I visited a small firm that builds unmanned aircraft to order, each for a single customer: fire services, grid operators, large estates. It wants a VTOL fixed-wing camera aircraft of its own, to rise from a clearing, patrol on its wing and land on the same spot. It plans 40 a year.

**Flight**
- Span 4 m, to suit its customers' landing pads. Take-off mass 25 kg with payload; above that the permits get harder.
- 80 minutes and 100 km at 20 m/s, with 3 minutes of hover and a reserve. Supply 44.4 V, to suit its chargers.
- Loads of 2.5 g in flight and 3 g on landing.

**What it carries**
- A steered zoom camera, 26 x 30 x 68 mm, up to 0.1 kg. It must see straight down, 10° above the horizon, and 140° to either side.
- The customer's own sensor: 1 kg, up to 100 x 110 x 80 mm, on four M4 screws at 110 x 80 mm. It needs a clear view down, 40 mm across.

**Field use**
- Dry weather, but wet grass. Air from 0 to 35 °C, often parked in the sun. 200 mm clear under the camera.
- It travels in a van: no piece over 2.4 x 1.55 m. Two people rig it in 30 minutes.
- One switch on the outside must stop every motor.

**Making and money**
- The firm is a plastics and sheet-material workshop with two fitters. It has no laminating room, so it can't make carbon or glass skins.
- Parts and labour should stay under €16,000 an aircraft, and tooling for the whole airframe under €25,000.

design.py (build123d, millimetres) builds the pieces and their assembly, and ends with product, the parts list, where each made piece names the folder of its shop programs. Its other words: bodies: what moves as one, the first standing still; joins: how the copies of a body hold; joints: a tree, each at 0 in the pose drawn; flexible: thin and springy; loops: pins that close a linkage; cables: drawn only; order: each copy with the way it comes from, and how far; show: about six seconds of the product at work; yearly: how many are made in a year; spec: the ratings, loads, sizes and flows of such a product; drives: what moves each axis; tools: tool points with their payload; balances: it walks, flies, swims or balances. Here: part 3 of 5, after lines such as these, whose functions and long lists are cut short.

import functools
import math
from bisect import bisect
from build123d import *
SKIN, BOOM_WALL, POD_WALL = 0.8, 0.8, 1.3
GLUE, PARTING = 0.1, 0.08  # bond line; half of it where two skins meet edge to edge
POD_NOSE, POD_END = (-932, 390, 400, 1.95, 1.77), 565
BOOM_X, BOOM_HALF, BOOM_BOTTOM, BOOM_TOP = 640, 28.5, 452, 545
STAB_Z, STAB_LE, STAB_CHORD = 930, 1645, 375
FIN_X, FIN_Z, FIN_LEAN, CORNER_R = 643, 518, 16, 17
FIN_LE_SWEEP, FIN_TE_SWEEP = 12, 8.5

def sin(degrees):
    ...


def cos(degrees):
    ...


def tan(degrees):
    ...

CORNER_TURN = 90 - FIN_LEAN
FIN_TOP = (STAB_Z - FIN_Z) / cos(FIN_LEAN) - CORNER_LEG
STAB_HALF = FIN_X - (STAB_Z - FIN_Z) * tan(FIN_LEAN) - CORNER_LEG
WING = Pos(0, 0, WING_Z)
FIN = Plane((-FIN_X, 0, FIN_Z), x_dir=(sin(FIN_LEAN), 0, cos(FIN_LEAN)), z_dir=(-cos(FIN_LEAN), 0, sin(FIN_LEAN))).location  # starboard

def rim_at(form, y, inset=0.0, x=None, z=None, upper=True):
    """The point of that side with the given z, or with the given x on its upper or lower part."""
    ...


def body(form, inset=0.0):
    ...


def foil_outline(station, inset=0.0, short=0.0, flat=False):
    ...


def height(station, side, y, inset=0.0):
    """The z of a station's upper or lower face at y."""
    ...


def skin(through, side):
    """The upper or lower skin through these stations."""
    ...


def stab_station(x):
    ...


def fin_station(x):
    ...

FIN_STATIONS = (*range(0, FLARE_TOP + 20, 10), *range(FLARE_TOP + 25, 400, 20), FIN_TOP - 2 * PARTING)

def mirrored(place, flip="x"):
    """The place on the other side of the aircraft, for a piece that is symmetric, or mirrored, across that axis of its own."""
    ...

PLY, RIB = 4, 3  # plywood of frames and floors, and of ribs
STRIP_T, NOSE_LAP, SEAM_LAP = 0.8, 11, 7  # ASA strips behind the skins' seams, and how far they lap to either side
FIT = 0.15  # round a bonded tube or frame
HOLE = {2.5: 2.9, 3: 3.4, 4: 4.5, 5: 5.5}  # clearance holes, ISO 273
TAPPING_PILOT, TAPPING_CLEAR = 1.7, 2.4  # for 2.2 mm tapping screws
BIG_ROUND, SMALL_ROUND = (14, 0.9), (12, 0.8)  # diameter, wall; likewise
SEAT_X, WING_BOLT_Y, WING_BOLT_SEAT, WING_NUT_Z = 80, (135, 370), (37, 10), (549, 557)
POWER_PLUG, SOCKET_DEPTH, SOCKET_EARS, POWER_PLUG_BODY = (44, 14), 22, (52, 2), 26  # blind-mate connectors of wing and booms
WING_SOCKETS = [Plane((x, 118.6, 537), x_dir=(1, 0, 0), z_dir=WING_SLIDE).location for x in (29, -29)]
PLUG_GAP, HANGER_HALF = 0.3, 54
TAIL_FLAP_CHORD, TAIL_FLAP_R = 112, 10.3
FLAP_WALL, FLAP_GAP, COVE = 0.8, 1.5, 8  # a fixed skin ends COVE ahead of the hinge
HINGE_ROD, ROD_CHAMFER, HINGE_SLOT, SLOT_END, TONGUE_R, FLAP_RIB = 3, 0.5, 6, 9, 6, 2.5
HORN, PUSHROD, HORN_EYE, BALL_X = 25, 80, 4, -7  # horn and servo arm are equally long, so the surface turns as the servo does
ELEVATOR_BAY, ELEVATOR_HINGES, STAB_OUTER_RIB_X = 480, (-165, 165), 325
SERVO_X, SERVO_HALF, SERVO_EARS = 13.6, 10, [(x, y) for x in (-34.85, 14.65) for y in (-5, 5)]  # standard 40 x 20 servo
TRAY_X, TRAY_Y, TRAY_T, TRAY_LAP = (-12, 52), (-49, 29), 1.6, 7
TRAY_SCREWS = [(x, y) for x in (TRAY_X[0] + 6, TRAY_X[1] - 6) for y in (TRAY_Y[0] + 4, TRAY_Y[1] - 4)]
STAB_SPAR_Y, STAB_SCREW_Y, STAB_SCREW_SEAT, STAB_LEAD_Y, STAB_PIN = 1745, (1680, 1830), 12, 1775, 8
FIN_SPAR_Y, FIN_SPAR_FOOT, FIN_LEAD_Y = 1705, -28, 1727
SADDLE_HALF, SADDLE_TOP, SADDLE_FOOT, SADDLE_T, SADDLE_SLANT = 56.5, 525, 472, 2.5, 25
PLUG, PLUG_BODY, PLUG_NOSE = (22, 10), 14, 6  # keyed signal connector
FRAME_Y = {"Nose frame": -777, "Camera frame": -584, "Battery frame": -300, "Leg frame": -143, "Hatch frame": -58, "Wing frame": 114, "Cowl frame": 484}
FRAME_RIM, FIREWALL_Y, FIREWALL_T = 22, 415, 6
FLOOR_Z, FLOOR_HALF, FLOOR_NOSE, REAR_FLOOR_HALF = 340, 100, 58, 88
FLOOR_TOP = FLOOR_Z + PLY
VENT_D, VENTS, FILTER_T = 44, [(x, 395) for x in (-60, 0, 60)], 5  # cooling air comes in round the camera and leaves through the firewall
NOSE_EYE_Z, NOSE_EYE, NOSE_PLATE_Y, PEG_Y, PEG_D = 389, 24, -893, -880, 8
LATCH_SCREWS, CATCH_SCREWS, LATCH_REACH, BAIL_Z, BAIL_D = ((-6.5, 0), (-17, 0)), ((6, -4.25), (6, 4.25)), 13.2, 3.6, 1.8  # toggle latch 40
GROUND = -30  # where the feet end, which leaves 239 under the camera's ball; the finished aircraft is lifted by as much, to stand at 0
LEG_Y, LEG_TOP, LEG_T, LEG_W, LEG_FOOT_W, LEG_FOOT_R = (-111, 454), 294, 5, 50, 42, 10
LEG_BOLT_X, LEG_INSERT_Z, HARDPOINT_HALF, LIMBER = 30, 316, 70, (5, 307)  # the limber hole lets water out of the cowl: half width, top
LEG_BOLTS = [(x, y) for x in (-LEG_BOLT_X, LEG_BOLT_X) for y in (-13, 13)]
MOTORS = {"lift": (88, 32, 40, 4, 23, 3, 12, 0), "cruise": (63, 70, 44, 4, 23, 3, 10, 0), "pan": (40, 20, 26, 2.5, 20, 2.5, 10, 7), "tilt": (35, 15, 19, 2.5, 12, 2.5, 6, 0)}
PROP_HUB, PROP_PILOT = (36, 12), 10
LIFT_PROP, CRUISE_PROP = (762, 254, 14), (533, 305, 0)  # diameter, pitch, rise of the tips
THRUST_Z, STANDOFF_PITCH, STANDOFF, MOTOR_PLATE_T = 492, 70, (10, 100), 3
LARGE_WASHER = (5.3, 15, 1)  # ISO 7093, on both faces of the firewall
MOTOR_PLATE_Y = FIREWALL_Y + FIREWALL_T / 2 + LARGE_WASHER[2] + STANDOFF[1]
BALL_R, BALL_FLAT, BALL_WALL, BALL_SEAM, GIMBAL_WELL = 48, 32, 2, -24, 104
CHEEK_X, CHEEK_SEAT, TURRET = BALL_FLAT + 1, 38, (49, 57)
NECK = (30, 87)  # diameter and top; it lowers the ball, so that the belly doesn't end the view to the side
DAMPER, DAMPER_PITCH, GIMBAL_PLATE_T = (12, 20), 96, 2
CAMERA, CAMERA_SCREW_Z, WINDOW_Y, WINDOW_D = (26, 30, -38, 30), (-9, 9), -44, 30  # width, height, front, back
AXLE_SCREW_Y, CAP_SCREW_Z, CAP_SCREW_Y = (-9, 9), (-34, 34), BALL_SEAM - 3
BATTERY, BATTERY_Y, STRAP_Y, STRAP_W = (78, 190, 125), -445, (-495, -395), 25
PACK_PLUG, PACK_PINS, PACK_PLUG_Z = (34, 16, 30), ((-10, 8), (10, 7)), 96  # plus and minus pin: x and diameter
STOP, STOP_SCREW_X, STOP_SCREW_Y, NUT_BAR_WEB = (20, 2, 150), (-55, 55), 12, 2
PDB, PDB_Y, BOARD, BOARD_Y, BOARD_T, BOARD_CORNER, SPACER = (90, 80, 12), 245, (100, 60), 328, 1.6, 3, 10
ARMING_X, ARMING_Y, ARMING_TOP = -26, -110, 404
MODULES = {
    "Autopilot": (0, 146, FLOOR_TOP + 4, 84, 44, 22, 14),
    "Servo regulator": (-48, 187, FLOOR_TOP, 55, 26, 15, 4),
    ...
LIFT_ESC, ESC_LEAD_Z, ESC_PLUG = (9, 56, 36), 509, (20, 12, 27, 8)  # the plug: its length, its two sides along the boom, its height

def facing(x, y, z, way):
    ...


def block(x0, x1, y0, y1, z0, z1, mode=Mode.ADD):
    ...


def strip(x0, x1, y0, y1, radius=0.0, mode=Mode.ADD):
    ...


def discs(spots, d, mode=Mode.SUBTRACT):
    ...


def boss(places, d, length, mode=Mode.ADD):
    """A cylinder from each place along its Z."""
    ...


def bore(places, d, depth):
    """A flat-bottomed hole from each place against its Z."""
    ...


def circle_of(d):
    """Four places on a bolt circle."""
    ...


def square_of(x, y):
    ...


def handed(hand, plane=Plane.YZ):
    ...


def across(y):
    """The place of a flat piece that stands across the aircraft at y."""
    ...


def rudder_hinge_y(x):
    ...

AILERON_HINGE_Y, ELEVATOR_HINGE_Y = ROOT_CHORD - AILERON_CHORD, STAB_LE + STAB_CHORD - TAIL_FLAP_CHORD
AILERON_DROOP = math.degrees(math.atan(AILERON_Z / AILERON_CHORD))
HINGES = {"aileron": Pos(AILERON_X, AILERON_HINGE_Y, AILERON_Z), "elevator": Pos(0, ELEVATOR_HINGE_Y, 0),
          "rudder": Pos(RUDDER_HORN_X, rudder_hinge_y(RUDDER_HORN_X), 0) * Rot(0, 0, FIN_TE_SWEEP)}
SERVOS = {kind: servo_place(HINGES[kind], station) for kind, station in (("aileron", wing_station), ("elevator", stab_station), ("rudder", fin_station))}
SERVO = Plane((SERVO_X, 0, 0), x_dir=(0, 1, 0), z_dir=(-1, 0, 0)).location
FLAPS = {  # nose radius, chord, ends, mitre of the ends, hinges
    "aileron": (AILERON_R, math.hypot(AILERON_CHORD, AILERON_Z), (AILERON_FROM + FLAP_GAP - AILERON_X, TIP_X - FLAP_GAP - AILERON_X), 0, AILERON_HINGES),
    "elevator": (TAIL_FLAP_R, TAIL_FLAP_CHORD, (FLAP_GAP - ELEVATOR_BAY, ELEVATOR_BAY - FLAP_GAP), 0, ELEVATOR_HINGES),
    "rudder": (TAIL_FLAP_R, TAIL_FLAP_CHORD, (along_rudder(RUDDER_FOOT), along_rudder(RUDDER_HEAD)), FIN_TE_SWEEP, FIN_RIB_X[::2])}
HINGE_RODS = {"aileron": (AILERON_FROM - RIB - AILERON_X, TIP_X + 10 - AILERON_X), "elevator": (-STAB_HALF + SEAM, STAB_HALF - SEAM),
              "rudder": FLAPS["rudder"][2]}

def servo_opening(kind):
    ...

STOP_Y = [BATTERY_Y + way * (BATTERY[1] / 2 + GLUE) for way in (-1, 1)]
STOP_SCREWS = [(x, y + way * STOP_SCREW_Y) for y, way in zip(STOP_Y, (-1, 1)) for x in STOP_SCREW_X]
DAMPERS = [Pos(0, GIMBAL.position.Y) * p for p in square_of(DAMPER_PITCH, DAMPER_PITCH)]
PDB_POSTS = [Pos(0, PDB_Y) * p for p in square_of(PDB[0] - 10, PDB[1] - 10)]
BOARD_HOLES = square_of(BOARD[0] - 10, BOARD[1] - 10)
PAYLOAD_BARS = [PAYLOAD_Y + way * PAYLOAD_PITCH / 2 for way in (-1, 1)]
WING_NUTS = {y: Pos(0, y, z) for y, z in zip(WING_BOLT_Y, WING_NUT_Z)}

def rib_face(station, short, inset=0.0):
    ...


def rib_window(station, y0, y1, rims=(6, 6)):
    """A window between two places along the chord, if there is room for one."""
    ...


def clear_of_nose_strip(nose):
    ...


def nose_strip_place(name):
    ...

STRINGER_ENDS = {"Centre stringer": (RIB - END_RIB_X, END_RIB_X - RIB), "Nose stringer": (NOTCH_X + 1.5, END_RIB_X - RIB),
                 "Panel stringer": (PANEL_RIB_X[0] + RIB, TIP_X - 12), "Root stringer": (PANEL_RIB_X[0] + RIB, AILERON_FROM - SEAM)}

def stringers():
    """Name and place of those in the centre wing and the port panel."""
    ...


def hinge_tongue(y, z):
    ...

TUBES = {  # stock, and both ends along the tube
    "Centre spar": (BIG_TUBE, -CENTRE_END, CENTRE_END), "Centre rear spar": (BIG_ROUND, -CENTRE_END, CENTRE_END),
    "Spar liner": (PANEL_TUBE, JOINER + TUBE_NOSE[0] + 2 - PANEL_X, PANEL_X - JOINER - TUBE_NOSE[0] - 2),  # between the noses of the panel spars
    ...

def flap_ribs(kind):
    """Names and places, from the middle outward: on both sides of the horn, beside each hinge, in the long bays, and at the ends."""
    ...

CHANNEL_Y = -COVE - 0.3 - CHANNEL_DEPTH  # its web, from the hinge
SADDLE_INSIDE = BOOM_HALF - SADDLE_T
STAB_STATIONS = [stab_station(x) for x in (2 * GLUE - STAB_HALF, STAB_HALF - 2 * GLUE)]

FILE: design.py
@functools.cache
def fin_root(side):
    """Points (x, y) where a fin's skin meets the top of its boom."""
    def clear(x, y):
        spots = [(FIN * Pos(x, y, side * max(abs(height(fin_station(x), 1, y)) - inset, 0))).position for inset in (0, 1.5 * SKIN)]
        return all(p.Z > rim_at("tail boom", y, x=abs(p.X + BOOM_X))[1] + 0.5 for p in spots)

    points = []
    for y in (1500, 1520, 1535, 1550, 1570, 1600, 1640, 1690, 1740, 1790, 1830, 1870):
        low, high = 1, 40
        for _ in range(10):
            low, high = (low, (low + high) / 2) if clear((low + high) / 2, y) else ((low + high) / 2, high)
        points.append((high, y))
    return points


def fin_cutouts(side):
    cove = lambda x: (x, rudder_hinge_y(x) - COVE / cos(FIN_TE_SWEEP))
    with BuildSketch() as cutouts:
        with BuildLine():
            root = Spline(*fin_root(side))
            Polyline(root @ 1, (-30, 1870), (-30, 1440), ((root @ 0).X, 1440), root @ 0)
        make_face()
        Polygon(cove(-30), cove(FIN_TOP + 15), (FIN_TOP + 15, 2060), (-30, 2060), align=None)
        if side < 0:
            servo_opening("rudder")
    return cutouts.sketch


def make_fin_skin(side, hand):
    """Side 1 is the outer skin; hand 1 is the starboard fin."""
    with BuildPart() as shell:
        add(skin([fin_station(x) for x in FIN_STATIONS], side))
        extrude(fin_cutouts(side), amount=40, both=True, mode=Mode.SUBTRACT)
        handed(hand, Plane.XY)
    return shell.part


def make_fin_rib(x):
    """Its origin is on the rudder's hinge."""
    spot = lambda y: (HINGES["rudder"] * Pos(x, y)).position
    depth = lambda y: spot(y).Y - fin_station(spot(y).X)[1]
    half = lambda y, rim=SKIN + FIT: height(fin_station(spot(y).X), 1, spot(y).Y, rim)
    front, back = next(y for y in range(-320, 0) if depth(y) > NOSE_LAP + 2), CHANNEL_Y - GLUE
    spar = (FIN_SPAR_Y - spot(0).Y) / cos(FIN_TE_SWEEP)
    ys = [front + (back - front) * (k / 16) ** 1.6 for k in range(17)]
    with BuildPart() as rib:
        with BuildSketch():
            with BuildLine():
                upper, lower = (Spline(*((y, side * half(y)) for y in ys)) for side in (1, -1))
                for end in (0, 1):
                    Line(upper @ end, lower @ end)
            make_face()
            with Locations((spar, 0)):
                SlotOverall((BIG_ROUND[0] + 2 * FIT) / cos(FIN_TE_SWEEP) + RIB * tan(FIN_TE_SWEEP), BIG_ROUND[0] + 2 * FIT, mode=Mode.SUBTRACT)
            for y0, y1 in ((front + 20, spar - 15), (spar + 12, -55)):
                high = min(half(y, 5) for y in (y0 + 4, y1 - 4))
                if y1 - y0 > 20:
                    strip(y0, y1, -high, high, high - 1, Mode.SUBTRACT)
            if x in FLAPS["rudder"][4]:
                hinge_tongue(0, 0)
        extrude(amount=RIB / 2, both=True)
    return rib.part


def stab_cutouts(side):
    with BuildSketch() as cutouts:
        strip(-ELEVATOR_BAY, ELEVATOR_BAY, ELEVATOR_HINGE_Y - COVE, STAB_LE + STAB_CHORD + 20, 3.5)
        if side < 0:
            servo_opening("elevator")
    return cutouts.sketch


def make_stab_skin(side):
    with BuildPart() as shell:
        add(skin(STAB_STATIONS, side))
        extrude(stab_cutouts(side), amount=40, both=True, mode=Mode.SUBTRACT)
    return shell.part


def make_stab_rib(tongue):
    station = stab_station(0)
    with BuildPart() as rib:
        with BuildSketch():
            add(rib_face(station, TAIL_FLAP_CHORD - CHANNEL_Y + GLUE))
            clear_of_nose_strip(STAB_LE)
            discs([(STAB_SPAR_Y, 0)], BIG_ROUND[0] + 2 * FIT)
            rib_window(station, STAB_LE + 30, STAB_SPAR_Y - 15)
            rib_window(station, STAB_SPAR_Y + 15, ELEVATOR_HINGE_Y - 50, (5, 5))
            if tongue:
                hinge_tongue(ELEVATOR_HINGE_Y, 0)
        extrude(amount=RIB / 2, both=True)
    return rib.part


# Ways through a stabiliser's end and the corner beyond it, between spars and screws; and blind pockets on both sides of the hinge
TAIL_WAYS = [(STAB_LE + 8, STAB_SCREW_Y[0] - 6), (FIN_SPAR_Y + 10, STAB_SPAR_Y - 10), (STAB_SPAR_Y + 10, STAB_SCREW_Y[1] - 6), (STAB_SCREW_Y[1] + 6, ELEVATOR_HINGE_Y - 30)]
TAIL_POCKETS = [(ELEVATOR_HINGE_Y + y0, ELEVATOR_HINGE_Y + y1) for y0, y1 in ((-28, -4), (4, 36), (38, 78))]


def tail_windows(rim, bands):
    """Pockets between these places along the chord of a stabiliser's end, or of the corner beyond it."""
    with BuildSketch() as windows:
        for y0, y1 in bands:
            strip(y0, y1, -20, 20)
        add(rib_face(stab_station(0), 30, rim - SKIN - GLUE), mode=Mode.INTERSECT)
    return windows.sketch


def make_stab_end():
    """Its outer face is X = 0, and it lies toward -X between the skins."""
    station, width = stab_station(0), STAB_HALF - ELEVATOR_BAY - GLUE
    with BuildSketch() as hollow:
        add(rib_face(station, TAIL_FLAP_CHORD + 30, 1.3))
        for y, half in ((STAB_SPAR_Y, 9), *((y, 5) for y in STAB_SCREW_Y)):
            discs([(y, 0)], 2 * half)
            strip(y - 1, y + 1, -20, 20, mode=Mode.SUBTRACT)
    with BuildPart() as end:
        with BuildSketch(Plane.YZ):
            add(rib_face(station, 16))
            add(tail_windows(2.4, TAIL_WAYS), mode=Mode.SUBTRACT)
            discs([(STAB_SPAR_Y, 0)], BIG_ROUND[0] + 2 * FIT)
            discs([(ELEVATOR_HINGE_Y, 0)], HINGE_ROD + 0.2)
        extrude(amount=-width)
        extrude(Plane.YZ * tail_windows(2.2, TAIL_POCKETS), amount=width - 2, dir=(-1, 0, 0), mode=Mode.SUBTRACT)
        extrude(Plane.YZ.offset(-2) * hollow.sketch, amount=width, dir=(-1, 0, 0), mode=Mode.SUBTRACT)
        bore([facing(0, y, 0, (1, 0, 0)) for y in STAB_SCREW_Y], 5, 12)
    return end.part


def make_tail_corner(hand):
    """Turns the fin into the stabiliser."""
    station, turn, windows = stab_station(0), Axis((0, 0, -CORNER_R), (0, 1, 0)), tail_windows(2.3, TAIL_WAYS)
    to_fin = Pos(0, 0, -CORNER_R) * Rot(0, CORNER_TURN, 0) * Pos(0, 0, CORNER_R) * Plane.YZ.location
    with BuildPart() as corner:
        revolve(Face(foil_outline(station)), turn, CORNER_TURN)
        extrude(to_fin * rib_face(station, TAIL_FLAP_CHORD + 20, 0.2), amount=12, dir=Plane(to_fin).z_dir)
        revolve(Plane.YZ * windows, turn, CORNER_TURN, mode=Mode.SUBTRACT)
        revolve(Plane.YZ * tail_windows(1.4, TAIL_POCKETS), turn, CORNER_TURN - 10, mode=Mode.SUBTRACT)
        extrude(to_fin * windows, amount=12, dir=Plane(to_fin).z_dir, mode=Mode.SUBTRACT)
        boss([to_fin * Pos(FIN_SPAR_Y, 0, -5)], BIG_ROUND[0] + 2 * FIT, 20, Mode.SUBTRACT)
        boss([facing(0, STAB_SPAR_Y, 0, (1, 0, 0))], BIG_ROUND[0] + 2 * FIT, STAB_PIN + 1.2, Mode.SUBTRACT)
        seats = [facing(STAB_SCREW_SEAT, y, 0, (1, 0, 0)) for y in STAB_SCREW_Y]
        bore(seats, HOLE[4], STAB_SCREW_SEAT)
        boss(seats, 8, 25, Mode.SUBTRACT)
        handed(hand)
    return corner.part


# ---------------------------------------------------------------- camera gimbal
TILT_MOTOR = facing(CHEEK_X, 0, 0, (-1, 0, 0))
TILT_FACE = CHEEK_X - MOTORS["tilt"][1]
PAN_MOTOR = facing(0, 0, NECK[1] + MOTORS["pan"][1], (0, 0, -1))
YOKE_LEAD_X, YOKE_LEAD_Z = CHEEK_SEAT + 5.5, sum(TURRET) / 2
BEARING, BEARING_SEAT = (10, 19, 5), 19.02  # 6800, bonded in a bored seat


def make_gimbal_plate():
    with BuildPart() as plate:
        with BuildSketch():
            Circle(24)
            for angle in (45, -45):
                SlotCenterToCenter(DAMPER_PITCH * math.sqrt(2), 16, rotation=angle)
            discs(square_of(DAMPER_PITCH, DAMPER_PITCH), HOLE[3])
            discs(circle_of(MOTORS["pan"][2]), HOLE[2.5])
            discs([(0, 0)], 16)
        extrude(amount=GIMBAL_PLATE_T / 2, both=True)
    return plate.part


def make_gimbal_yoke():
    with BuildPart() as yoke:
        with BuildSketch(Plane.XZ):
            with BuildLine():
                RadiusArc((BALL_R, 0), (0, -BALL_R), BALL_R)
                Polyline((0, -BALL_R), (0, TURRET[1]), (BALL_R - 1, TURRET[1]), (BALL_R, TURRET[1] - 1), (BALL_R, 0))
            make_face()
        revolve(axis=Axis.Z)
        boss([Pos()], *NECK)
        block(-CHEEK_X, CHEEK_X, -60, 60, -60, TURRET[0], Mode.SUBTRACT)
        with BuildLine() as way:  # the cable tunnel through both cheeks
            FilletPolyline((-YOKE_LEAD_X, 0, 5), (-YOKE_LEAD_X, 0, YOKE_LEAD_Z), (YOKE_LEAD_X, 0, YOKE_LEAD_Z), (YOKE_LEAD_X, 0, 5), radius=6)
        with BuildSketch(Plane.XY.offset(5)):
            discs([(-YOKE_LEAD_X, 0)], 5.2, Mode.ADD)
        sweep(path=way.line, mode=Mode.SUBTRACT)
        bore([Pos(0, 0, NECK[1])], 12, NECK[1] - TURRET[1] + 6.5)
        boss([facing(side * CHEEK_SEAT, 0, 0, (side, 0, 0)) for side in (-1, 1)], 26, 12, Mode.SUBTRACT)
        bore([TILT_MOTOR * p for p in circle_of(MOTORS["tilt"][2])], HOLE[2.5], 6)
        bore([TILT_MOTOR], 8, 6)
        boss([facing(-CHEEK_X, 0, 0, (-1, 0, 0))], 12.3, 6, Mode.SUBTRACT)
        boss([facing(-CHEEK_X, y, 0, (-1, 0, 0)) for y in AXLE_SCREW_Y], TAPPING_PILOT, 6, Mode.SUBTRACT)
        seats = [Pos(0, 0, NECK[1] - 4) * p for p in circle_of(MOTORS["pan"][4])]
        boss(seats, HOLE[2.5], 4, Mode.SUBTRACT)
        bore(seats, 5.2, NECK[1] - TURRET[1] + 5)
    return yoke.part


def make_camera_ball():
    with BuildPart() as ball:
        Sphere(BALL_R, rotation=(0, 90, 0))
        block(-BALL_FLAT, BALL_FLAT, BALL_SEAM, 60, -60, 60, Mode.INTERSECT)
        with BuildPart(mode=Mode.SUBTRACT):
            Sphere(BALL_R - BALL_WALL, rotation=(0, 90, 0))
            block(BALL_WALL - BALL_FLAT, BALL_FLAT - BALL_WALL, -60, 60, -60, 60, Mode.INTERSECT)
            block(-10, 10, CAMERA[3], 60, -15, 15, Mode.SUBTRACT)  # the camera's seat
            for z in CAP_SCREW_Z:
                block(-3, 3, BALL_SEAM - 1, BALL_SEAM + 10, z - math.copysign(3, z), 2 * z, Mode.SUBTRACT)
        port, starboard = facing(BALL_FLAT, 0, 0, (-1, 0, 0)), facing(-BALL_FLAT, 0, 0, (1, 0, 0))
        boss([port], MOTORS["tilt"][0] + 5, BALL_FLAT - TILT_FACE + BALL_WALL)
        boss([port], MOTORS["tilt"][0] + 2, BALL_FLAT - TILT_FACE, Mode.SUBTRACT)
        boss([port * p for p in circle_of(MOTORS["tilt"][4])], HOLE[2.5], 20, Mode.SUBTRACT)
        boss([starboard], BEARING[1] + 5, BEARING[2] + 2)
        boss([starboard], BEARING_SEAT, BEARING[2], Mode.SUBTRACT)
        boss([starboard], BEARING[1] - 2, 10, Mode.SUBTRACT)
        with Locations(starboard):
            Cone(BEARING_SEAT / 2 + 0.5, BEARING_SEAT / 2, 0.5, align=(Align.CENTER, Align.CENTER, Align.MIN), mode=Mode.SUBTRACT)
        bore([facing(0, BALL_SEAM, z, (0, -1, 0)) for z in CAP_SCREW_Z], TAPPING_PILOT, 8)
        seats = [facing(0, CAMERA[3] + 4, z, (0, 1, 0)) for z in CAMERA_SCREW_Z]
        bore(seats, HOLE[2.5], 4)
        boss(seats, 5.2, 20, Mode.SUBTRACT)
    return ball.part


def make_ball_cap():
    with BuildPart() as cap:
        Sphere(BALL_R, rotation=(0, 90, 0))
        block(-BALL_FLAT, BALL_FLAT, WINDOW_Y, BALL_SEAM, -60, 60, Mode.INTERSECT)
        with BuildPart(mode=Mode.SUBTRACT):
            Sphere(BALL_R - BALL_WALL, rotation=(0, 90, 0))
            block(BALL_WALL - BALL_FLAT, BALL_FLAT - BALL_WALL, WINDOW_Y + 4, 0, -60, 60, Mode.INTERSECT)
            for z in CAP_SCREW_Z:
                block(-4, 4, WINDOW_Y, 0, z - math.copysign(4, z), 2 * z, Mode.SUBTRACT)
        seats = [facing(0, CAP_SCREW_Y, z, (0, -1, 0)) for z in CAP_SCREW_Z]
        bore(seats, TAPPING_CLEAR, 4)
        boss(seats, 4.6, 20, Mode.SUBTRACT)
        for way in (-1, 1):  # two lugs locate it in the ball
            block(way * (BALL_FLAT - BALL_WALL - GLUE), way * (BALL_FLAT - 2 * BALL_WALL), BALL_SEAM - 3, BALL_SEAM + 3, -15, 15)
            block(way * (BALL_FLAT - 1), way * (BALL_FLAT - 2 * BALL_WALL), BALL_SEAM - 3, BALL_SEAM - GLUE, -15, 15)
        bore([facing(0, WINDOW_Y, 0, (0, -1, 0))], WINDOW_D + 0.3, 2.5)
        bore([facing(0, WINDOW_Y, 0, (0, -1, 0))], WINDOW_D - 4, 6)
    return cap.part


AXLE = [(12, 1.5), (6, 1.5 + CHEEK_SEAT - BALL_FLAT), (BEARING[0] / 2 + 0.002, 2 + CHEEK_SEAT - BALL_FLAT + BEARING[2])]  # radius and end of flange, shank and journal (k5)
AXLE_BORE, AXLE_CHAMFER = 6, 0.3


def make_tilt_axle():
    with BuildPart() as axle:
        for radius, end in AXLE:
            boss([Pos()], 2 * radius, end)
        chamfer(axle.edges().group_by(Axis.Z)[-1], AXLE_CHAMFER)
        boss([Pos()], AXLE_BORE, AXLE[-1][1], Mode.SUBTRACT)
        boss([Pos(0, y) for y in AXLE_SCREW_Y], TAPPING_CLEAR, AXLE[0][1], Mode.SUBTRACT)
    return axle.part


# ---------------------------------------------------------------- bought parts
PITCH = {2.5: 0.45, 3: 0.5, 4: 0.7, 5: 0.8}
CAP_HEAD = {2.5: (4.5, 2), 3: (5.5, 2.5), 4: (7, 3), 5: (8.5, 4)}  # diameter and key, ISO 4762
PAN_HEAD = {2.2: (4.2, 1.8), 2.9: (5.5, 2.4)}  # diameter and height
TAPPED = {2.5: 4.6, 3: 7, 4: 7}  # depth of the threads in motors and dampers
BLADE = [  # of a 30 inch propeller: share of the radius, chord, thickness, share of the pitch angle
    (0.03, 20, 8, 0), (0.07, 23, 7, 0.1), (0.13, 32, 6, 0.45), (0.21, 48, 5, 0.85), (0.32, 58, 4, 1), (0.5, 56, 3, 1), (0.7, 45, 2, 1), (0.86, 32, 1.4, 1), (0.95, 20, 1, 1), (1, 10, 0.6, 1)]
SERVO_CASE = (-30.3, 10.1, -26.7, 10)
SERVO_SOCKET = Plane((SERVO_CASE[1], 0, -22.7), x_dir=(0, 1, 0), z_dir=(1, 0, 0)).location
ROD_END, PUSHROD_THREAD = (12, 4.5, 7.94, 6, 21, 10), 55  # eye, its width, ball, its width, shank, thread
POWER_NOSE, SERVO_PLUG = (38, 9, 10), (8, 5, 6, 4)  # the latter: width, height, length outside the case and inside it
CAMERA_LENGTH, ALTIMETER, ARMING_DEPTH, KEY_DEPTH, LATCH_T = 38, (26, 30, 30), 17, 24, 0.8


def hexagon(z, across_flats, amount, mode=Mode.ADD):
    outline = Plane.XY.offset(z) * Face(Wire.make_polygon([(across_flats / 2 / cos(30) * cos(a), across_flats / 2 / cos(30) * sin(a)) for a in range(0, 360, 60)]))
    extrude(outline, amount=amount, dir=(0, 0, 1), mode=mode)

def make_cap_screw(d, length):
    with BuildPart() as screw:
        boss([Pos()], CAP_HEAD[d][0], d)
        boss([Pos(0, 0, -length)], d, length)
        hexagon(d, CAP_HEAD[d][1], -0.55 * d, Mode.SUBTRACT)
    return screw.part


def make_button_screw(d, length):
    with BuildPart() as screw:
        boss([Pos()], 1.9 * d, 0.55 * d)
        fillet(screw.edges().sort_by(Axis.Z)[-1], 0.45 * d)
        boss([Pos(0, 0, -length)], d, length)
        hexagon(0.55 * d, 0.65 * d, -0.35 * d, Mode.SUBTRACT)
    return screw.part


def make_tapping_screw(d, length):
    head, high = PAN_HEAD[d]
    with BuildPart() as screw:
        boss([Pos()], head, high)
        fillet(screw.edges().sort_by(Axis.Z)[-1], high / 2)
        boss([Pos(0, 0, -length)], d, length)
        chamfer(screw.edges().sort_by(Axis.Z)[0], 0.4 * d)
        block(-d / 2, d / 2, -0.25, 0.25, high / 2, high, Mode.SUBTRACT)
        block(-0.25, 0.25, -d / 2, d / 2, high / 2, high, Mode.SUBTRACT)
    return screw.part


def make_ring(inside, outside, z0, z1):
    with BuildPart() as ring:
        boss([Pos(0, 0, z0)], outside, z1 - z0)
        if inside:
            boss([Pos(0, 0, z0)], inside, z1 - z0, Mode.SUBTRACT)
    return ring.part


def make_insert(d, length):
    return make_ring(d, d + 1, -length, 0)


def make_nut(d, across_flats, high):
    with BuildPart() as nut:
        hexagon(0, across_flats, high)
        boss([Pos()], d, high, Mode.SUBTRACT)
    return nut.part


def bell_floor(kind):
    return MOTORS[kind][1] - TAPPED[MOTORS[kind][5]] - 0.5


def make_stator(kind):
    d, high, circle, thread, _, _, shaft, hollow = MOTORS[kind]
    with BuildPart() as stator:
        boss([Pos()], min(d - 6, circle + 16), thread + 1)
        boss([Pos(0, 0, thread + 1)], d - 6, bell_floor(kind) - thread - 1.5)
        boss([Pos(0, 0, 1.5)], shaft + 0.06, high, Mode.SUBTRACT)
        boss(circle_of(circle), thread, TAPPED[thread], Mode.SUBTRACT)
        if hollow:
            boss([Pos()], hollow, high, Mode.SUBTRACT)
    return stator.part


def make_rotor(kind):
    d, high, _, foot, circle, thread, shaft, hollow = MOTORS[kind]
    with BuildPart() as rotor:
        boss([Pos(0, 0, foot + 1.5)], d, high - foot - 1.5)
        chamfer(rotor.edges().sort_by(Axis.Z)[-1], d / 25)
        bore([Pos(0, 0, bell_floor(kind))], d - 5, high)
        boss([Pos(0, 0, 1.55)], shaft, high - 2)
        bore([Pos(0, 0, high) * p for p in circle_of(circle)], thread, TAPPED[thread])
        if hollow:
            boss([Pos()], hollow, high, Mode.SUBTRACT)
        if kind in ("lift", "cruise"):
            boss([Pos(0, 0, high)], PROP_PILOT - 0.05, 5)
            with BuildSketch(Plane.XY.offset(high)):  # cooling slots
                with PolarLocations((d - 8 + PROP_HUB[0]) / 4, 6):
                    SlotOverall(d / 4, (d - PROP_HUB[0]) / 2 - 8, rotation=90)
            extrude(amount=bell_floor(kind) - high, mode=Mode.SUBTRACT)
    return rotor.part


def make_propeller(size, hand):
    diameter, pitch, rise = size
    sections = []
    for share, chord, thickness, twisted in BLADE:
        twist, width = twisted * math.degrees(math.atan(pitch / (math.pi * diameter * share))), chord * diameter / LIFT_PROP[0]
        place = Pos(share * diameter / 2, 0, PROP_HUB[1] / 2 + rise * share ** 2) * Rot(-twist, 0, 0)
        sections.append(foil_outline((0, -0.4 * width, width, (thickness / width, 0))).moved(place))
    with BuildPart() as propeller:
        boss([Pos()], *PROP_HUB)
        with Locations(Rot(), Rot(0, 0, 180)):
            add(Solid.make_loft(sections))
        boss([Pos()], PROP_PILOT, PROP_HUB[1], Mode.SUBTRACT)
        boss(circle_of(MOTORS["lift"][4]), 3.2, PROP_HUB[1], Mode.SUBTRACT)
        handed(-hand, Plane.XZ)
    return propeller.part


def make_servo_case():
    x0, x1, bottom, top = SERVO_CASE
    with BuildPart() as case:
        block(x0, x1, -SERVO_HALF, SERVO_HALF, bottom, top)
        fillet(case.edges().filter_by(Axis.Z), 1)
        with BuildSketch():
            strip(x0 - 7.05, x1 + 7.05, -SERVO_HALF, SERVO_HALF, 1.6)
            discs(SERVO_EARS, 4.4)
        extrude(amount=2.5)
        boss([Pos(0, 0, top), Pos(-8, 0, top)], 13, 1.6)
        bore([Pos(0, 0, top + 1.6)], 6, 6)
        bore([SERVO_SOCKET], SERVO_PLUG[1] - 1, SERVO_PLUG[3] + 0.5)
    return case.part


def make_servo_plug():
    width, high, length, inside = SERVO_PLUG
    with BuildPart() as plug:
        block(-width / 2, width / 2, -high / 2, high / 2, 0, length)
        boss([Pos(0, 0, -inside)], high - 1, inside)
    return plug.part


def make_servo_arm():
    """The output shaft with its clamped aluminium arm."""
    face = SERVO_X + HORN_EYE
    with BuildPart() as arm:
        with BuildSketch(Plane.XY.offset(face - 1)):
            with Locations((HORN / 2, 0)):
                SlotCenterToCenter(HORN, 7)
            Circle(5)
        extrude(amount=-2.4)
        boss([Pos(0, 0, 5.7)], 5.9, 9)
        boss([Pos(HORN, 0, face - 1)], 5, 1)
        bore([Pos(HORN, 0, face)], 3, 4)
    return arm.part


def make_rod_end():
    eye, width, ball, _, shank, thread = ROD_END
    with BuildPart() as end:
        Cylinder(eye / 2, width, rotation=(90, 0, 0))
        boss([Pos(0, 0, -shank)], 6.5, shank - 5)
        hexagon(-shank, 7, 3)
        boss([Pos(0, 0, -shank)], 3, thread, Mode.SUBTRACT)
        Sphere(ball / 2 + 0.03, mode=Mode.SUBTRACT)
    return end.part


def make_rod_end_ball():
    with BuildPart() as ball:
        Sphere(ROD_END[2] / 2)
        Box(ROD_END[2], ROD_END[3], ROD_END[2], mode=Mode.INTERSECT)
        Cylinder(1.5, ROD_END[3], rotation=(90, 0, 0), mode=Mode.SUBTRACT)
    return ball.part


def make_latch_base():
    with BuildPart() as base:
        with BuildSketch():
            strip(-21, 2.7, -3.75, 3.75, 1)
            discs(LATCH_SCREWS, 2.7)
        extrude(amount=LATCH_T)
        for way in (-1, 1):
            block(-2.7, 2.7, way * 2.95, way * 3.75, 0, 7.7)
        boss([facing(0, -5.4, 5, (0, 1, 0))], 2, 10.8)
    return base.part


def make_latch_lever():
    with BuildPart() as lever:
        with BuildSketch(Plane.XZ):
            Polygon((2.5, 1.2), (3.8, 5), (2.5, 8.8), (-21, 8.8), (-25, 10.4), (-25, 9.6), (-21, 8), (-18, 7.2), (-5, 1.5), align=None)
            discs([(0, 5)], 2.1)
            discs([(-4, BAIL_Z)], BAIL_D + 0.1)
        extrude(amount=4.7, both=True)
        block(-21, 5, -3.9, 3.9, 0, 8, Mode.SUBTRACT)
        bore([Pos(x, y, 10) for x, y in LATCH_SCREWS], 5, 3)
    return lever.part


def make_latch_bail():
    half, end = 7.5 - BAIL_D / 2, LATCH_REACH + BAIL_D / 2
    with BuildPart() as bail:
        with BuildLine() as wire:
            FilletPolyline(*((x, y, BAIL_Z) for x, y in ((-4, -3.9), (-4, -half), (end, -half), (end, half), (-4, half), (-4, 3.9))), radius=1.5)
        with BuildSketch(Plane(wire.line @ 0, z_dir=wire.line % 0)):
            Circle(BAIL_D / 2)
        sweep(path=wire.line)
    return bail.part


def make_catch():
    with BuildPart() as catch:
        with BuildSketch():
            strip(0.2, 9.5, -7.5, 7.5, 1.2)
            discs(CATCH_SCREWS, 2.7)
        extrude(amount=LATCH_T)
        with BuildSketch(Plane.XZ):
            Polygon((1, 0), (1, LATCH_T), (0, LATCH_T), (0, 5.6), (1.8, 6.75), (1.8, 7.55), (-LATCH_T, 6), (-LATCH_T, 0.4), (0, 0), align=None)
        extrude(amount=3.75, both=True)
    return catch.part


def make_signal_socket():
    with BuildPart() as socket:
        block(-PLUG[0] / 2, PLUG[0] / 2, -PLUG[1] / 2, PLUG[1] / 2, -PLUG_BODY, 0)
        block(-9.3, 9.3, -3.3, 3.3, -PLUG_NOSE - 1, 0, Mode.SUBTRACT)
        chamfer(socket.faces().sort_by(Axis.Z)[-1].inner_wires()[0].edges(), 1)
        block(-1, 1, 2, 3.3, -PLUG_NOSE - 1, -1)  # key
    return socket.part


def make_signal_plug():
    with BuildPart() as plug:
        block(-9, 9, -3, 3, -PLUG_NOSE, 0)
        chamfer(plug.edges().group_by(Axis.Z)[0], 0.6)
        block(-1.3, 1.3, 1.7, 3, -PLUG_NOSE, 0, Mode.SUBTRACT)
        block(-PLUG[0] / 2, PLUG[0] / 2, -PLUG[1] / 2, PLUG[1] / 2, 0, PLUG_BODY)
    return plug.part


def make_power_socket():
    (length, width), (x, y, depth) = POWER_PLUG, POWER_NOSE
    with BuildPart() as socket:
        block(-length / 2, length / 2, -width / 2, width / 2, -SOCKET_DEPTH, 0)
        block(-SOCKET_EARS[0] / 2, SOCKET_EARS[0] / 2, -width / 2, width / 2, -SOCKET_EARS[1], 0)
        block(-x / 2 - 0.3, x / 2 + 0.3, -y / 2 - 0.3, y / 2 + 0.3, -depth - 1, 0, Mode.SUBTRACT)
        chamfer(socket.faces().sort_by(Axis.Z)[-1].inner_wires()[0].edges(), 1.2)
        block(-1, 1, y / 2 - 1.5, y / 2 + 0.3, -depth - 1, -1.2)  # key
    return socket.part


def make_power_plug():
    """Its origin is the socket's face."""
    (length, width), (x, y, depth) = POWER_PLUG, POWER_NOSE
    with BuildPart() as plug:
        block(-x / 2, x / 2, -y / 2, y / 2, -depth, PLUG_GAP)
        chamfer(plug.edges().group_by(Axis.Z)[0], 1.2)
        block(-1.3, 1.3, y / 2 - 1.8, y / 2, -depth, PLUG_GAP, Mode.SUBTRACT)
        block(-length / 2, length / 2, -width / 2, width / 2, PLUG_GAP, PLUG_GAP + POWER_PLUG_BODY)
    return plug.part


ESC_FACE = SADDLE_INSIDE - GLUE - LIFT_ESC[0]
ESC_PINS = [facing(ESC_FACE, y, ESC_LEAD_Z - SADDLE_TOP, (-1, 0, 0)) for y in (ESC_PLUG[1] + 4, ESC_PLUG[2] - 4)]


def make_lift_controller():
    """In the saddle's frame: its aluminium base lies on the cheek, which the rotor's wash cools."""
    top = ESC_LEAD_Z + ESC_PLUG[3] / 2 - SADDLE_TOP
    with BuildPart() as controller:
        block(ESC_FACE, ESC_FACE + LIFT_ESC[0], -LIFT_ESC[1] / 2, LIFT_ESC[1] / 2, top - LIFT_ESC[2], top)
        fillet(controller.edges().filter_by(Axis.X), 2)
        for pin, d in zip(ESC_PINS, (4, 3.5)):
            bore([pin], d, 6.5)
    return controller.part


def make_controller_plug():
    length, y0, y1, high = ESC_PLUG
    with BuildPart() as plug:
        block(ESC_FACE - length, ESC_FACE, y0, y1, ESC_LEAD_Z - SADDLE_TOP - high / 2, ESC_LEAD_Z - SADDLE_TOP + high / 2)
        for pin, d in zip(ESC_PINS, (4, 3.5)):
            boss([pin * Pos(0, 0, -6)], d, 6)
    return plug.part


def sockets(name):
    length, width, _, count = MODULES[name][3:]
    rows = (-width / 4, width / 4) if count > 7 else (0,)
    per_row = count // len(rows)
    return [((k - (per_row - 1) / 2) * (length - 7) / per_row, y) for y in rows for k in range(per_row)]


def make_module(name):
    length, width, high = MODULES[name][3:6]
    with BuildPart() as module:
        with BuildSketch():
            RectangleRounded(length, width, 3)
        extrude(amount=high - 3)
        for x, y in sockets(name):
            block(x - 3.8, x + 3.8, y - 3.8, y + 3.8, high - 3, high)
    return module.part


def make_case(length, width, high, radius):
    with BuildPart() as case:
        block(-length / 2, length / 2, -width / 2, width / 2, 0, high)
        fillet(case.edges().filter_by(Axis.Y), radius)
    return case.part


PACK_SOCKET = Plane((0, BATTERY[1] / 2, PACK_PLUG_Z), x_dir=(1, 0, 0), z_dir=(0, 1, 0)).location


def make_battery():
    with BuildPart() as pack:
        add(make_case(*BATTERY, 2))
        for x, d in PACK_PINS:
            bore([PACK_SOCKET * Pos(x, 0)], d, 15)
    return pack.part


def make_battery_plug():
    width, high, length = PACK_PLUG
    with BuildPart() as plug:
        block(-width / 2, width / 2, -high / 2, high / 2, 0, length)
        fillet(plug.edges().filter_by(Axis.Z), 5)
        for x, d in PACK_PINS:
            boss([Pos(x, 0, -14)], d, 14)
    return plug.part


def make_distribution_board():
    with BuildPart() as board:
        with BuildSketch():
            RectangleRounded(*PDB[:2], 4)
            discs(square_of(PDB[0] - 10, PDB[1] - 10), 3.2)
        extrude(amount=BOARD_T)
        block(-35, 35, -32, 32, BOARD_T, PDB[2])
        with Locations((0, 0, PDB[2])), GridLocations(12, 0, 5, 1):  # the motors' fuses
            block(-5, 5, -10, 10, 0, 7)
        for x in (-18, 18):  # those of servo regulator and power board
            block(x - 5.5, x + 5.5, -19, -15, PDB[2], PDB[2] + 9)
    return board.part


def make_strap():
    half, top = BATTERY[0] + GLUE, PLY + BATTERY[2]
    with BuildPart() as strap:
        with BuildSketch(Plane.XZ):
            strip(-half - 1.2, half + 1.2, -1.2, top + 1.2, 2.2)
            strip(-half, half, 0, top, 1, Mode.SUBTRACT)
        extrude(amount=STRAP_W / 2, both=True)
    return strap.part


def make_arming_link(plug):
    with BuildPart() as link:
        if plug:
            block(-13, 13, -5, 5, -9.9, 22)
            fillet(link.edges().filter_by(Axis.Y).group_by(Axis.Z)[-1], 8)
            bore([facing(0, 5, 13, (0, 1, 0))], 9, 10)
        else:
            block(-15, 15, -7, 7, -ARMING_DEPTH, 0)
            block(-19, 19, -9, 9, 0, 2)
            block(-13.1, 13.1, -5.1, 5.1, -10, 2, Mode.SUBTRACT)
    return link.part


def make_key_switch():
    with BuildPart() as switch:
        boss([Pos()], 15, 3)
        chamfer(switch.edges().sort_by(Axis.Z)[-1], 1)
        boss([Pos(0, 0, -KEY_DEPTH)], 12, KEY_DEPTH)
        block(-3.5, 3.5, -0.8, 0.8, -8, 3, Mode.SUBTRACT)
    return switch.part


def make_nose_camera():
    with BuildPart() as camera:
        boss([Pos(0, 0, -CAMERA_LENGTH)], NOSE_EYE - 0.1, CAMERA_LENGTH)
        chamfer(camera.edges().sort_by(Axis.Z)[-1], 1)
        bore([Pos()], 15, 2.5)
        with Locations((0, 0, -7)):
            Sphere(6)
    return camera.part


def make_camera():
    width, high, front, back = CAMERA
    with BuildPart() as camera:
        block(-width / 2, width / 2, front + 20, back, -high / 2, high / 2)
        boss([facing(0, front, 0, (0, 1, 0))], width - 2, 20)
        bore([facing(0, back, z, (0, 1, 0)) for z in CAMERA_SCREW_Z], 2.5, TAPPED[2.5])
    return camera.part


def make_damper():
    with BuildPart() as damper:
        boss([Pos()], *DAMPER)
        bore([Pos(0, 0, DAMPER[1]), Rot(180, 0, 0)], 3, TAPPED[3])
    return damper.part


def make_cable_sleeve():
    with BuildPart() as sleeve:
        boss([Pos(0, 0, -0.8)], AXLE_BORE + 3, 0.8)
        boss([Pos()], AXLE_BORE - GLUE, AXLE[-1][1])
        bore([Pos(0, 0, AXLE[-1][1])], AXLE_BORE - 2, AXLE[-1][1] + 0.8)
    return sleeve.part


def make_aerial():
    with BuildPart() as aerial:
        boss([Pos(0, 0, 0.1)], 10, 28)
        fillet(aerial.edges().sort_by(Axis.Z)[-1], 3)
        boss([Pos(0, 0, -8)], 6, 9)
    return aerial.part


def make_pitot():
    with BuildPart() as pitot:
        with BuildLine() as way:
            FilletPolyline((0, 0, -8), (0, 0, 35), (0, 90, 35), radius=12)
        with BuildSketch(Plane.XY.offset(-8)):
            Circle(3)
            Circle(1, mode=Mode.SUBTRACT)
        sweep(path=way.line)
        add(make_ring(4, 16, 0.05, 1.5))
    return pitot.part


# ---------------------------------------------------------------- how it goes together
# Screws in metal threads or inserts take thread locker. Telescoping tubes are slid together while their ribs are bonded, which lines them up.
# Ribs, hardpoints and pylons are bonded against the stops of a jig, and saddle formers while they are screwed to their saddle; a pin through the lock's holes
# places the last. The booms' bolts stay slack until the tail has slid home. The inserts of blind-mate connectors float 1 mm in their housings.
# ASA grows four times as much as aluminium: fairings and tail skins are fast to their tubes at one station only, and their other ribs slide.
# "glue" is epoxy, heat-conducting under the lift controllers; under other electronic modules and pads it is mounting tape, and round the aerial, pitot tube,
# nose camera and altimeter silicone
# "press" is a knurled insert set with heat, a bearing's k5 journal, or the sprung pins of a plug; "tie" is a hook-and-loop closure
PLACES, BODIES, JOINS, ORDER, JOINTS, LOOPS, DRIVES = {}, {"airframe": []}, [], [], [], [], []
X, Y, Z = Vector(1, 0, 0), Vector(0, 1, 0), Vector(0, 0, 1)
SIDES = {1: "port", -1: "starboard"}
DOWN = Rot(180, 0, 0)


def xyz(vector, hand=1):
    return [round(hand * vector.X, 5), round(vector.Y, 5), round(vector.Z, 5)]


def standing(point, hand=1):
    """A point of the aircraft as it stands on its feet."""
    return xyz(point - Z * GROUND, hand)


class Group:
    """Pieces that are built up aside, in order. With hand -1, all places and ways are mirrored."""

    def __init__(self, name, hand=1):
        self.name, self.hand, self.steps = name, hand, []

    def place(self, piece, place, flip="x", body=None):
        PLACES.setdefault(piece, []).append(place if self.hand > 0 else mirrored(place, flip))
        copy = f"{piece}-{len(PLACES[piece])}"
        if body:
            BODIES.setdefault(body, []).append(copy)
        return copy

    def enter(self, copies, *moves, **words):
        """The moves lead from the copies' place outward."""
        if len(moves) == 1:
            words |= {"from": xyz(moves[0].normalized(), self.hand), "travel": round(moves[0].length, 1)}
        elif moves:
            words |= {"path": [xyz(move, self.hand) for move in moves]}
        self.steps.append({"put": copies, **words})

    def put(self, piece, place, *moves, glue=(), flip="x", body=None):
        copy = self.place(piece, place, flip, body)
        self.enter([copy], *moves)
        bond(glue, [copy])
        return copy

    def fasten(self, piece, places, travel=20, press=None, body=None):
        """Screws, washers and inserts, which all come along the Z of their places."""
        copies = [self.place(piece, place, body=body) for place in places]
        self.enter(copies, Plane(places[0]).z_dir * travel)
        JOINS.extend([copy, press, "press"] for copy in copies if press)
        return copies

    def take(self, group, *moves):
        ORDER.append({"group": group.name, "steps": group.steps})
        self.enter([f"@{group.name}"], *moves)


def bond(these, those):
    JOINS.extend([a, b, "glue"] for a in these for b in those)


def hinge(name, on, moves, place, hand, travel=None):
    """About the Z of the place; on both sides a positive angle turns the same way about X."""
    JOINTS.append({"name": name, "type": "hinge", "on": on, "moves": moves, "at": standing(place.position, hand),
                   "axis": xyz(Plane(place).z_dir * hand, hand), **({"range": travel} if travel else {})})


RATINGS = {  # N m rated and peak, degrees a second
    "lift": (3.5, 4.9, 23700), "cruise": (2.5, 4, 39000), "pan": (0.1, 0.15, 120), "tilt": (0.05, 0.08, 120), "Servo": (0.7, 2, 375), "Elevator servo": (1.2, 4, 375)}


def drive(joint, kind, by):
    DRIVES.append({"joint": joint, "by": by, **dict(zip(("rated", "peak", "speed"), RATINGS[kind]))})


def motor(group, kind, joint, place, *moves, on=None, moves_body=None, travel=None):
    parts = [group.place(f"{kind.capitalize()} motor {part}", place, body=body) for part, body in (("stator", on), ("rotor", moves_body or joint))]
    group.enter(parts, *moves)
    hinge(joint, on or "airframe", moves_body or joint, place, group.hand, travel)
    drive(joint, kind, parts)


def propeller(group, piece, kind, joint, place):
    """The pusher's blades face its motor."""
    seat = place * Pos(0, 0, MOTORS[kind][1])
    group.put(piece, seat * Pos(0, 0, PROP_HUB[1]) * DOWN if kind == "cruise" else seat, Plane(seat).z_dir * 40, body=joint)
    group.fasten("Cap screw M3x18", [seat * Pos(0, 0, PROP_HUB[1]) * p for p in circle_of(MOTORS[kind][4])], body=joint)


def captive_nut(group, d, place, move, pocket):
    group.put(f"Lock nut M{d}", place * DOWN * Rot(0, 0, 30), move, glue=[pocket])


def backing(group, piece, place, wall, skin_copy):
    group.put(piece, place * Pos(0, 0, -wall), Plane(place).z_dir * -20, glue=[skin_copy], flip="y")


def catch(group, place):
    group.put("Catch", place, Plane(place).z_dir * 20, flip="y")
    group.fasten("Tapping screw 2.2x9.5", [place * Pos(x, y, LATCH_T) for x, y in CATCH_SCREWS])


def latch(group, place):
    group.enter([group.place(f"Latch {part}", place, "y") for part in ("base", "lever", "bail")], Plane(place).x_dir * 3, Plane(place).z_dir * 20)
    group.fasten("Tapping screw 2.2x9.5", [place * Pos(x, y, LATCH_T) for x, y in LATCH_SCREWS])


def as_hand(group, hand):
    """The same steps, for what is mirrored within a group."""
    other = Group(group.name, hand)
    other.steps = group.steps
    return other


def flap_place(kind, frame):
    return frame * HINGES[kind] * Rot(-AILERON_DROOP if kind == "aileron" else 0, 0, 0)


def lower_skin(name, hand, piece, frame, kind, nose, ribs, flip="x"):
    """The skin on the servo's side, with its nose strip and the frame that takes the servo's tray, which is bonded to these two ribs."""
    group, inward = Group(f"{name} skin", hand), Plane(frame).z_dir * 40
    shell = group.put(piece, frame, flip=flip)
    group.put("Servo frame", frame * SERVOS[kind] * Pos(sum(TRAY_X) / 2, 0, -SERVO_HALF), inward, glue=[shell, *ribs])
    return group, shell, group.put(nose, frame * nose_strip_place(nose), inward, glue=[shell])


def stiffen(group, names, ribs):
    """Lays stringers into the notches of these ribs, which are given by their x; returns the upper (1) and the lower ones."""
    copies = {1: [], -1: []}
    for name, place in stringers():
        outward, (start, end) = Plane(place).z_dir, STRINGER_ENDS[name]
        if name in names:
            copies[1 if outward.Z > 0 else -1].append(group.put(name, WING * place, outward * 20, glue=[rib for x, rib in ribs.items() if start < x < end]))
    return copies


def cove_channel(group, kind, frame, ribs):
    place = frame * HINGES[kind] * Pos(0, CHANNEL_Y, 0)
    return group.put(f"{kind.capitalize()} cove channel", place, Plane(place).y_dir * 40, glue=ribs, flip="z")


def tube_nose(group, piece, name, place, tube):
    group.put(piece, place * Pos(TUBES[name][1], 0, 0), Plane(place).x_dir * -20, glue=[tube], flip="y")


def control_surface(group, name, kind, frame, rod_from, rod_in):
    """Hangs a surface on its hinge rod, and links it to its servo."""
    hand, flap, servo = group.hand, flap_place(kind, frame), frame * SERVOS[kind]
    along, aft, up = Plane(flap).x_dir, Plane(flap).y_dir, Plane(flap).z_dir
    surface = Group(name, hand)
    flip, servo_name = "z" if kind == "rudder" else "x", "Elevator servo" if kind == "elevator" else "Servo"
    blade = surface.put(kind.capitalize(), flap, flip=flip, body=name)
    ribs = [surface.put(rib, flap * Pos(x, 0, 0), along * (FLAPS[kind][2][x > 0] - x + math.copysign(30, x)), glue=[blade], flip=flip, body=name) for rib, x in flap_ribs(kind)]
    surface.put("Aileron horn" if kind == "aileron" else "Tail horn", flap, up * -3, aft * -50, glue=[blade, *ribs[:2]], body=name)
    group.take(surface, aft * 60)
    start, end = HINGE_RODS[kind]
    rod = group.put(f"{kind.capitalize()} hinge rod", flap, along * rod_from * (end - start + 40), glue=rod_in or ribs[-2:], flip="z", body=None if rod_in else name)

    reach = servo.position - flap.position
    arm = Pos(reach) * flap
    unit, case = Group(f"{name} servo", hand), servo * SERVO
    unit.put("Servo tray A" if hand > 0 else "Servo tray B", servo)
    by = [unit.place(f"{servo_name} case", case, "y"), unit.place(f"{servo_name} arm", arm * SERVO * Rot(0, 0, 90), "y", f"{name} arm")]
    unit.enter(by, Plane(servo).z_dir * 40)
    unit.fasten("Tapping screw 2.9x9.5", [case * Pos(x, y, 2.5) for x, y in SERVO_EARS])
    unit.fasten("Servo plug", [case * SERVO_SOCKET], press=by[0])
    group.take(unit, Plane(servo).z_dir * -40)
    group.fasten("Tapping screw 2.2x6.5", [servo * Pos(x, y, -SERVO_HALF - TRAY_T) * DOWN for x, y in TRAY_SCREWS])

    eyes = [place * Pos(BALL_X, 0, -HORN) for place in (arm, flap)]
    link = Group(f"{name} pushrod", hand)
    ends = [Plane(eye.position, x_dir=along.cross(reach * way), z_dir=reach * way).location for eye, way in zip(eyes, (1, -1))]
    link.put("Pushrod", ends[0] * Pos(0, 0, (PUSHROD_THREAD - PUSHROD) / 2), body=link.name)
    for end, carrier in zip(ends, (f"{name} arm", name)):
        link.fasten("Thin nut M3", [end * Pos(0, 0, -ROD_END[4] - 1.5)], body=link.name)
        link.enter([link.place("Rod end", end, body=link.name), link.place("Rod end ball", end, body=carrier)], Plane(end).z_dir * 20)
    group.take(link, along * -20)
    bolts = [eye * facing(-ROD_END[3] / 2, 0, 0, (-1, 0, 0)) for eye in eyes]
    group.fasten("Cap screw M3x10", bolts[:1], body=f"{name} arm")
    group.fasten("Cap screw M3x20", bolts[1:], 25, body=name)
    group.fasten("Lock nut M3", [flap * facing(HORN_EYE, 0, -HORN, (1, 0, 0))], body=name)

    axis, limit = facing(0, 0, 0, (1, 0, 0)), 20 if kind == "aileron" else 25
    hinge(name, "airframe", name, flap * axis, hand, [-limit, limit])
    hinge(f"{name} servo", "airframe", f"{name} arm", arm * axis, hand)
    hinge(f"{name} link", f"{name} arm", link.name, eyes[0] * axis, hand)
    LOOPS.append({"between": [link.name, name], "at": standing(eyes[1].position, hand), "axis": xyz(along, hand)})
    drive(name, servo_name, by)
    return rod


def module(group, name, on):
    return group.put(name, Pos(*MODULES[name][:3]), Z * 40, glue=[on])


def nut_bar(group, place, glue=()):
    bar = group.put("Nut bar", place, Z * -20, glue=glue)
    for x in STOP_SCREW_X:
        captive_nut(group, 4, place * Pos(x, 0, -NUT_BAR_WEB), Z * -20, bar)


def nut_sleeve(group, x, y, holder):
    group.put("Front nut sleeve" if y == WING_BOLT_Y[0] else "Rear nut sleeve", Pos(x, y, 0), Z * 30, glue=[holder])


def leg_hardpoint(bay, end, y, move, holders):
    group = Group(f"{end.lower()} leg hardpoint")
    hardpoint = group.put(f"{end} leg hardpoint", Pos(), glue=holders)
    group.fasten("Insert M5x8", [Pos(x, y + dy, LEG_INSERT_Z) for x, dy in LEG_BOLTS], press=hardpoint)
    bay.take(group, move)
    return hardpoint


def build_battery_bay(bay):
    """Returns its floor, and what is bonded to the shells."""
    floor = bay.put("Battery floor", Pos(0, 0, FLOOR_Z + PLY / 2))
    frames = [bay.put(name, across(FRAME_Y[name]), Y * 200 if name == "Hatch frame" else Z * -200, glue=[floor]) for name in list(FRAME_Y)[:5]]
    for y, turn in zip(STOP_Y, (180, 0)):
        stop = Pos(0, y, FLOOR_TOP) * Rot(0, 0, turn)
        bay.put("Battery stop", stop, Z * 30)
        nut_bar(bay, stop * Pos(0, STOP_SCREW_Y, -PLY))
    bay.fasten("Cap screw M4x14", [Pos(x, y, FLOOR_TOP + STOP[1]) for x, y in STOP_SCREWS])
    for y in PAYLOAD_BARS:
        nut_bar(bay, Pos(0, y, FLOOR_Z), [floor])
    bay.put("Signal socket", PAYLOAD_SOCKET, Z * 30, glue=[floor])
    bay.fasten("Damper", [Pos(0, 0, FLOOR_TOP) * p for p in DAMPERS], 30)
    bay.fasten("Cap screw M3x8", [Pos(0, 0, FLOOR_Z) * p * DOWN for p in DAMPERS])
    for name in ("Main fuse", "Gimbal controller"):
        module(bay, name, floor)

    panel = Group("switch panel")
    bridge = panel.put("Switch bridge", Pos(ARMING_X, ARMING_Y, 0))
    link = [panel.place(name, Pos(ARMING_X, ARMING_Y, ARMING_TOP)) for name in ("Arming socket", "Arming plug")]
    panel.enter(link, Z * 30)
    bond([bridge], [link[0], floor])
    bay.take(panel, Z * 60)
    return floor, [*frames, leg_hardpoint(bay, "Front", LEG_Y[0], Z * -60, [floor, *frames[3:]])]


def build_avionics_bay(bay, front_floor):
    """Returns what is bonded to the shells."""
    frame = bay.put("Wing frame", across(FRAME_Y["Wing frame"]), Y * 20, glue=[front_floor])
    for socket in WING_SOCKETS:
        bay.put("Wing socket", socket, Plane(socket).z_dir * 40, glue=[frame])
    floor = bay.put("Avionics floor", Pos(0, 0, FLOOR_Z + PLY / 2), Y * 40, glue=[frame])
    pad = bay.put("Autopilot pad", Pos(*MODULES["Autopilot"][:2], FLOOR_TOP), Z * 40, glue=[floor])
    module(bay, "Autopilot", pad)
    for name in ("Servo regulator", "Telemetry radio", "Control receiver", "Airspeed sensor", "Cruise controller"):
        module(bay, name, floor)
    for name, y, posts in (("Distribution board", PDB_Y, PDB_POSTS), ("Power board", BOARD_Y, [Pos(0, BOARD_Y) * p for p in BOARD_HOLES])):
        bay.fasten("Spacer", [Pos(0, 0, FLOOR_TOP) * p for p in posts])
        bay.fasten("Cap screw M3x8", [Pos(0, 0, FLOOR_Z) * p * DOWN for p in posts])
        bay.put(name, Pos(0, y, FLOOR_TOP + SPACER), Z * 40)
        bay.fasten("Cap screw M3x6", [Pos(0, 0, FLOOR_TOP + SPACER + BOARD_T) * p for p in posts])
    seats = [bay.put("Wing seat", Pos(x, 0, 0), Y * 20, glue=[frame]) for x in (-SEAT_X, SEAT_X)]
    wall = bay.put("Firewall", across(FIREWALL_Y), Y * 20, glue=[floor, *seats])
    for seat, x in zip(seats, (-SEAT_X, SEAT_X)):
        for y, nut in WING_NUTS.items():
            nut_sleeve(bay, x, y, seat)
            captive_nut(bay, 5, Pos(x, 0, 0) * nut, Z * -30, seat)
    washer = LARGE_WASHER[2]
    feet = [THRUST * Pos(0, 0, -STANDOFF[1] - washer) * p for p in STANDOFFS]
    heads = [foot * Pos(0, 0, -FIREWALL_T) * DOWN for foot in feet]
    bond([wall], bay.fasten("Firewall sleeve", [foot * Pos(0, 0, -FIREWALL_T) for foot in feet]))
    bay.fasten("Large washer M5", feet)
    bay.fasten("Motor standoff", [foot * Pos(0, 0, washer) for foot in feet])
    bay.fasten("Large washer M5", heads)
    bay.fasten("Cap screw M5x20", [head * Pos(0, 0, washer) for head in heads], 25)
    bay.put("Spray filter", across(FIREWALL_Y - (FIREWALL_T + FILTER_T) / 2), Y * -20, glue=[wall])
    hardpoint = leg_hardpoint(bay, "Rear", LEG_Y[1], Y * 30, [wall])
    return [frame, wall, hardpoint, bay.put("Cowl frame", across(FRAME_Y["Cowl frame"]), Y * 30, glue=[hardpoint])]


THRUST = Plane((0, MOTOR_PLATE_Y, THRUST_Z), x_dir=(1, 0, 0), z_dir=(0, 1, 0)).location
STANDOFFS = square_of(STANDOFF_PITCH, STANDOFF_PITCH)
CRUISE_MOTOR = THRUST * Pos(0, 0, MOTOR_PLATE_T)
PACKS = [Pos(hand * (BATTERY[0] + GLUE) / 2, BATTERY_Y, FLOOR_TOP) for hand in SIDES]
NOSE_CAMERA = facing(0, POD_NOSE[0] - 1, NOSE_EYE_Z, (0, -1, 0))
PAYLOAD_SOCKET = Plane((-72, -30, FLOOR_TOP + PLUG[1] / 2), x_dir=(1, 0, 0), z_dir=(0, -1, 0)).location
POD_PAD, WING_PAD = POD_WALL + FIT, SKIN + 0.13  # how far a latch's flat pad lies under it
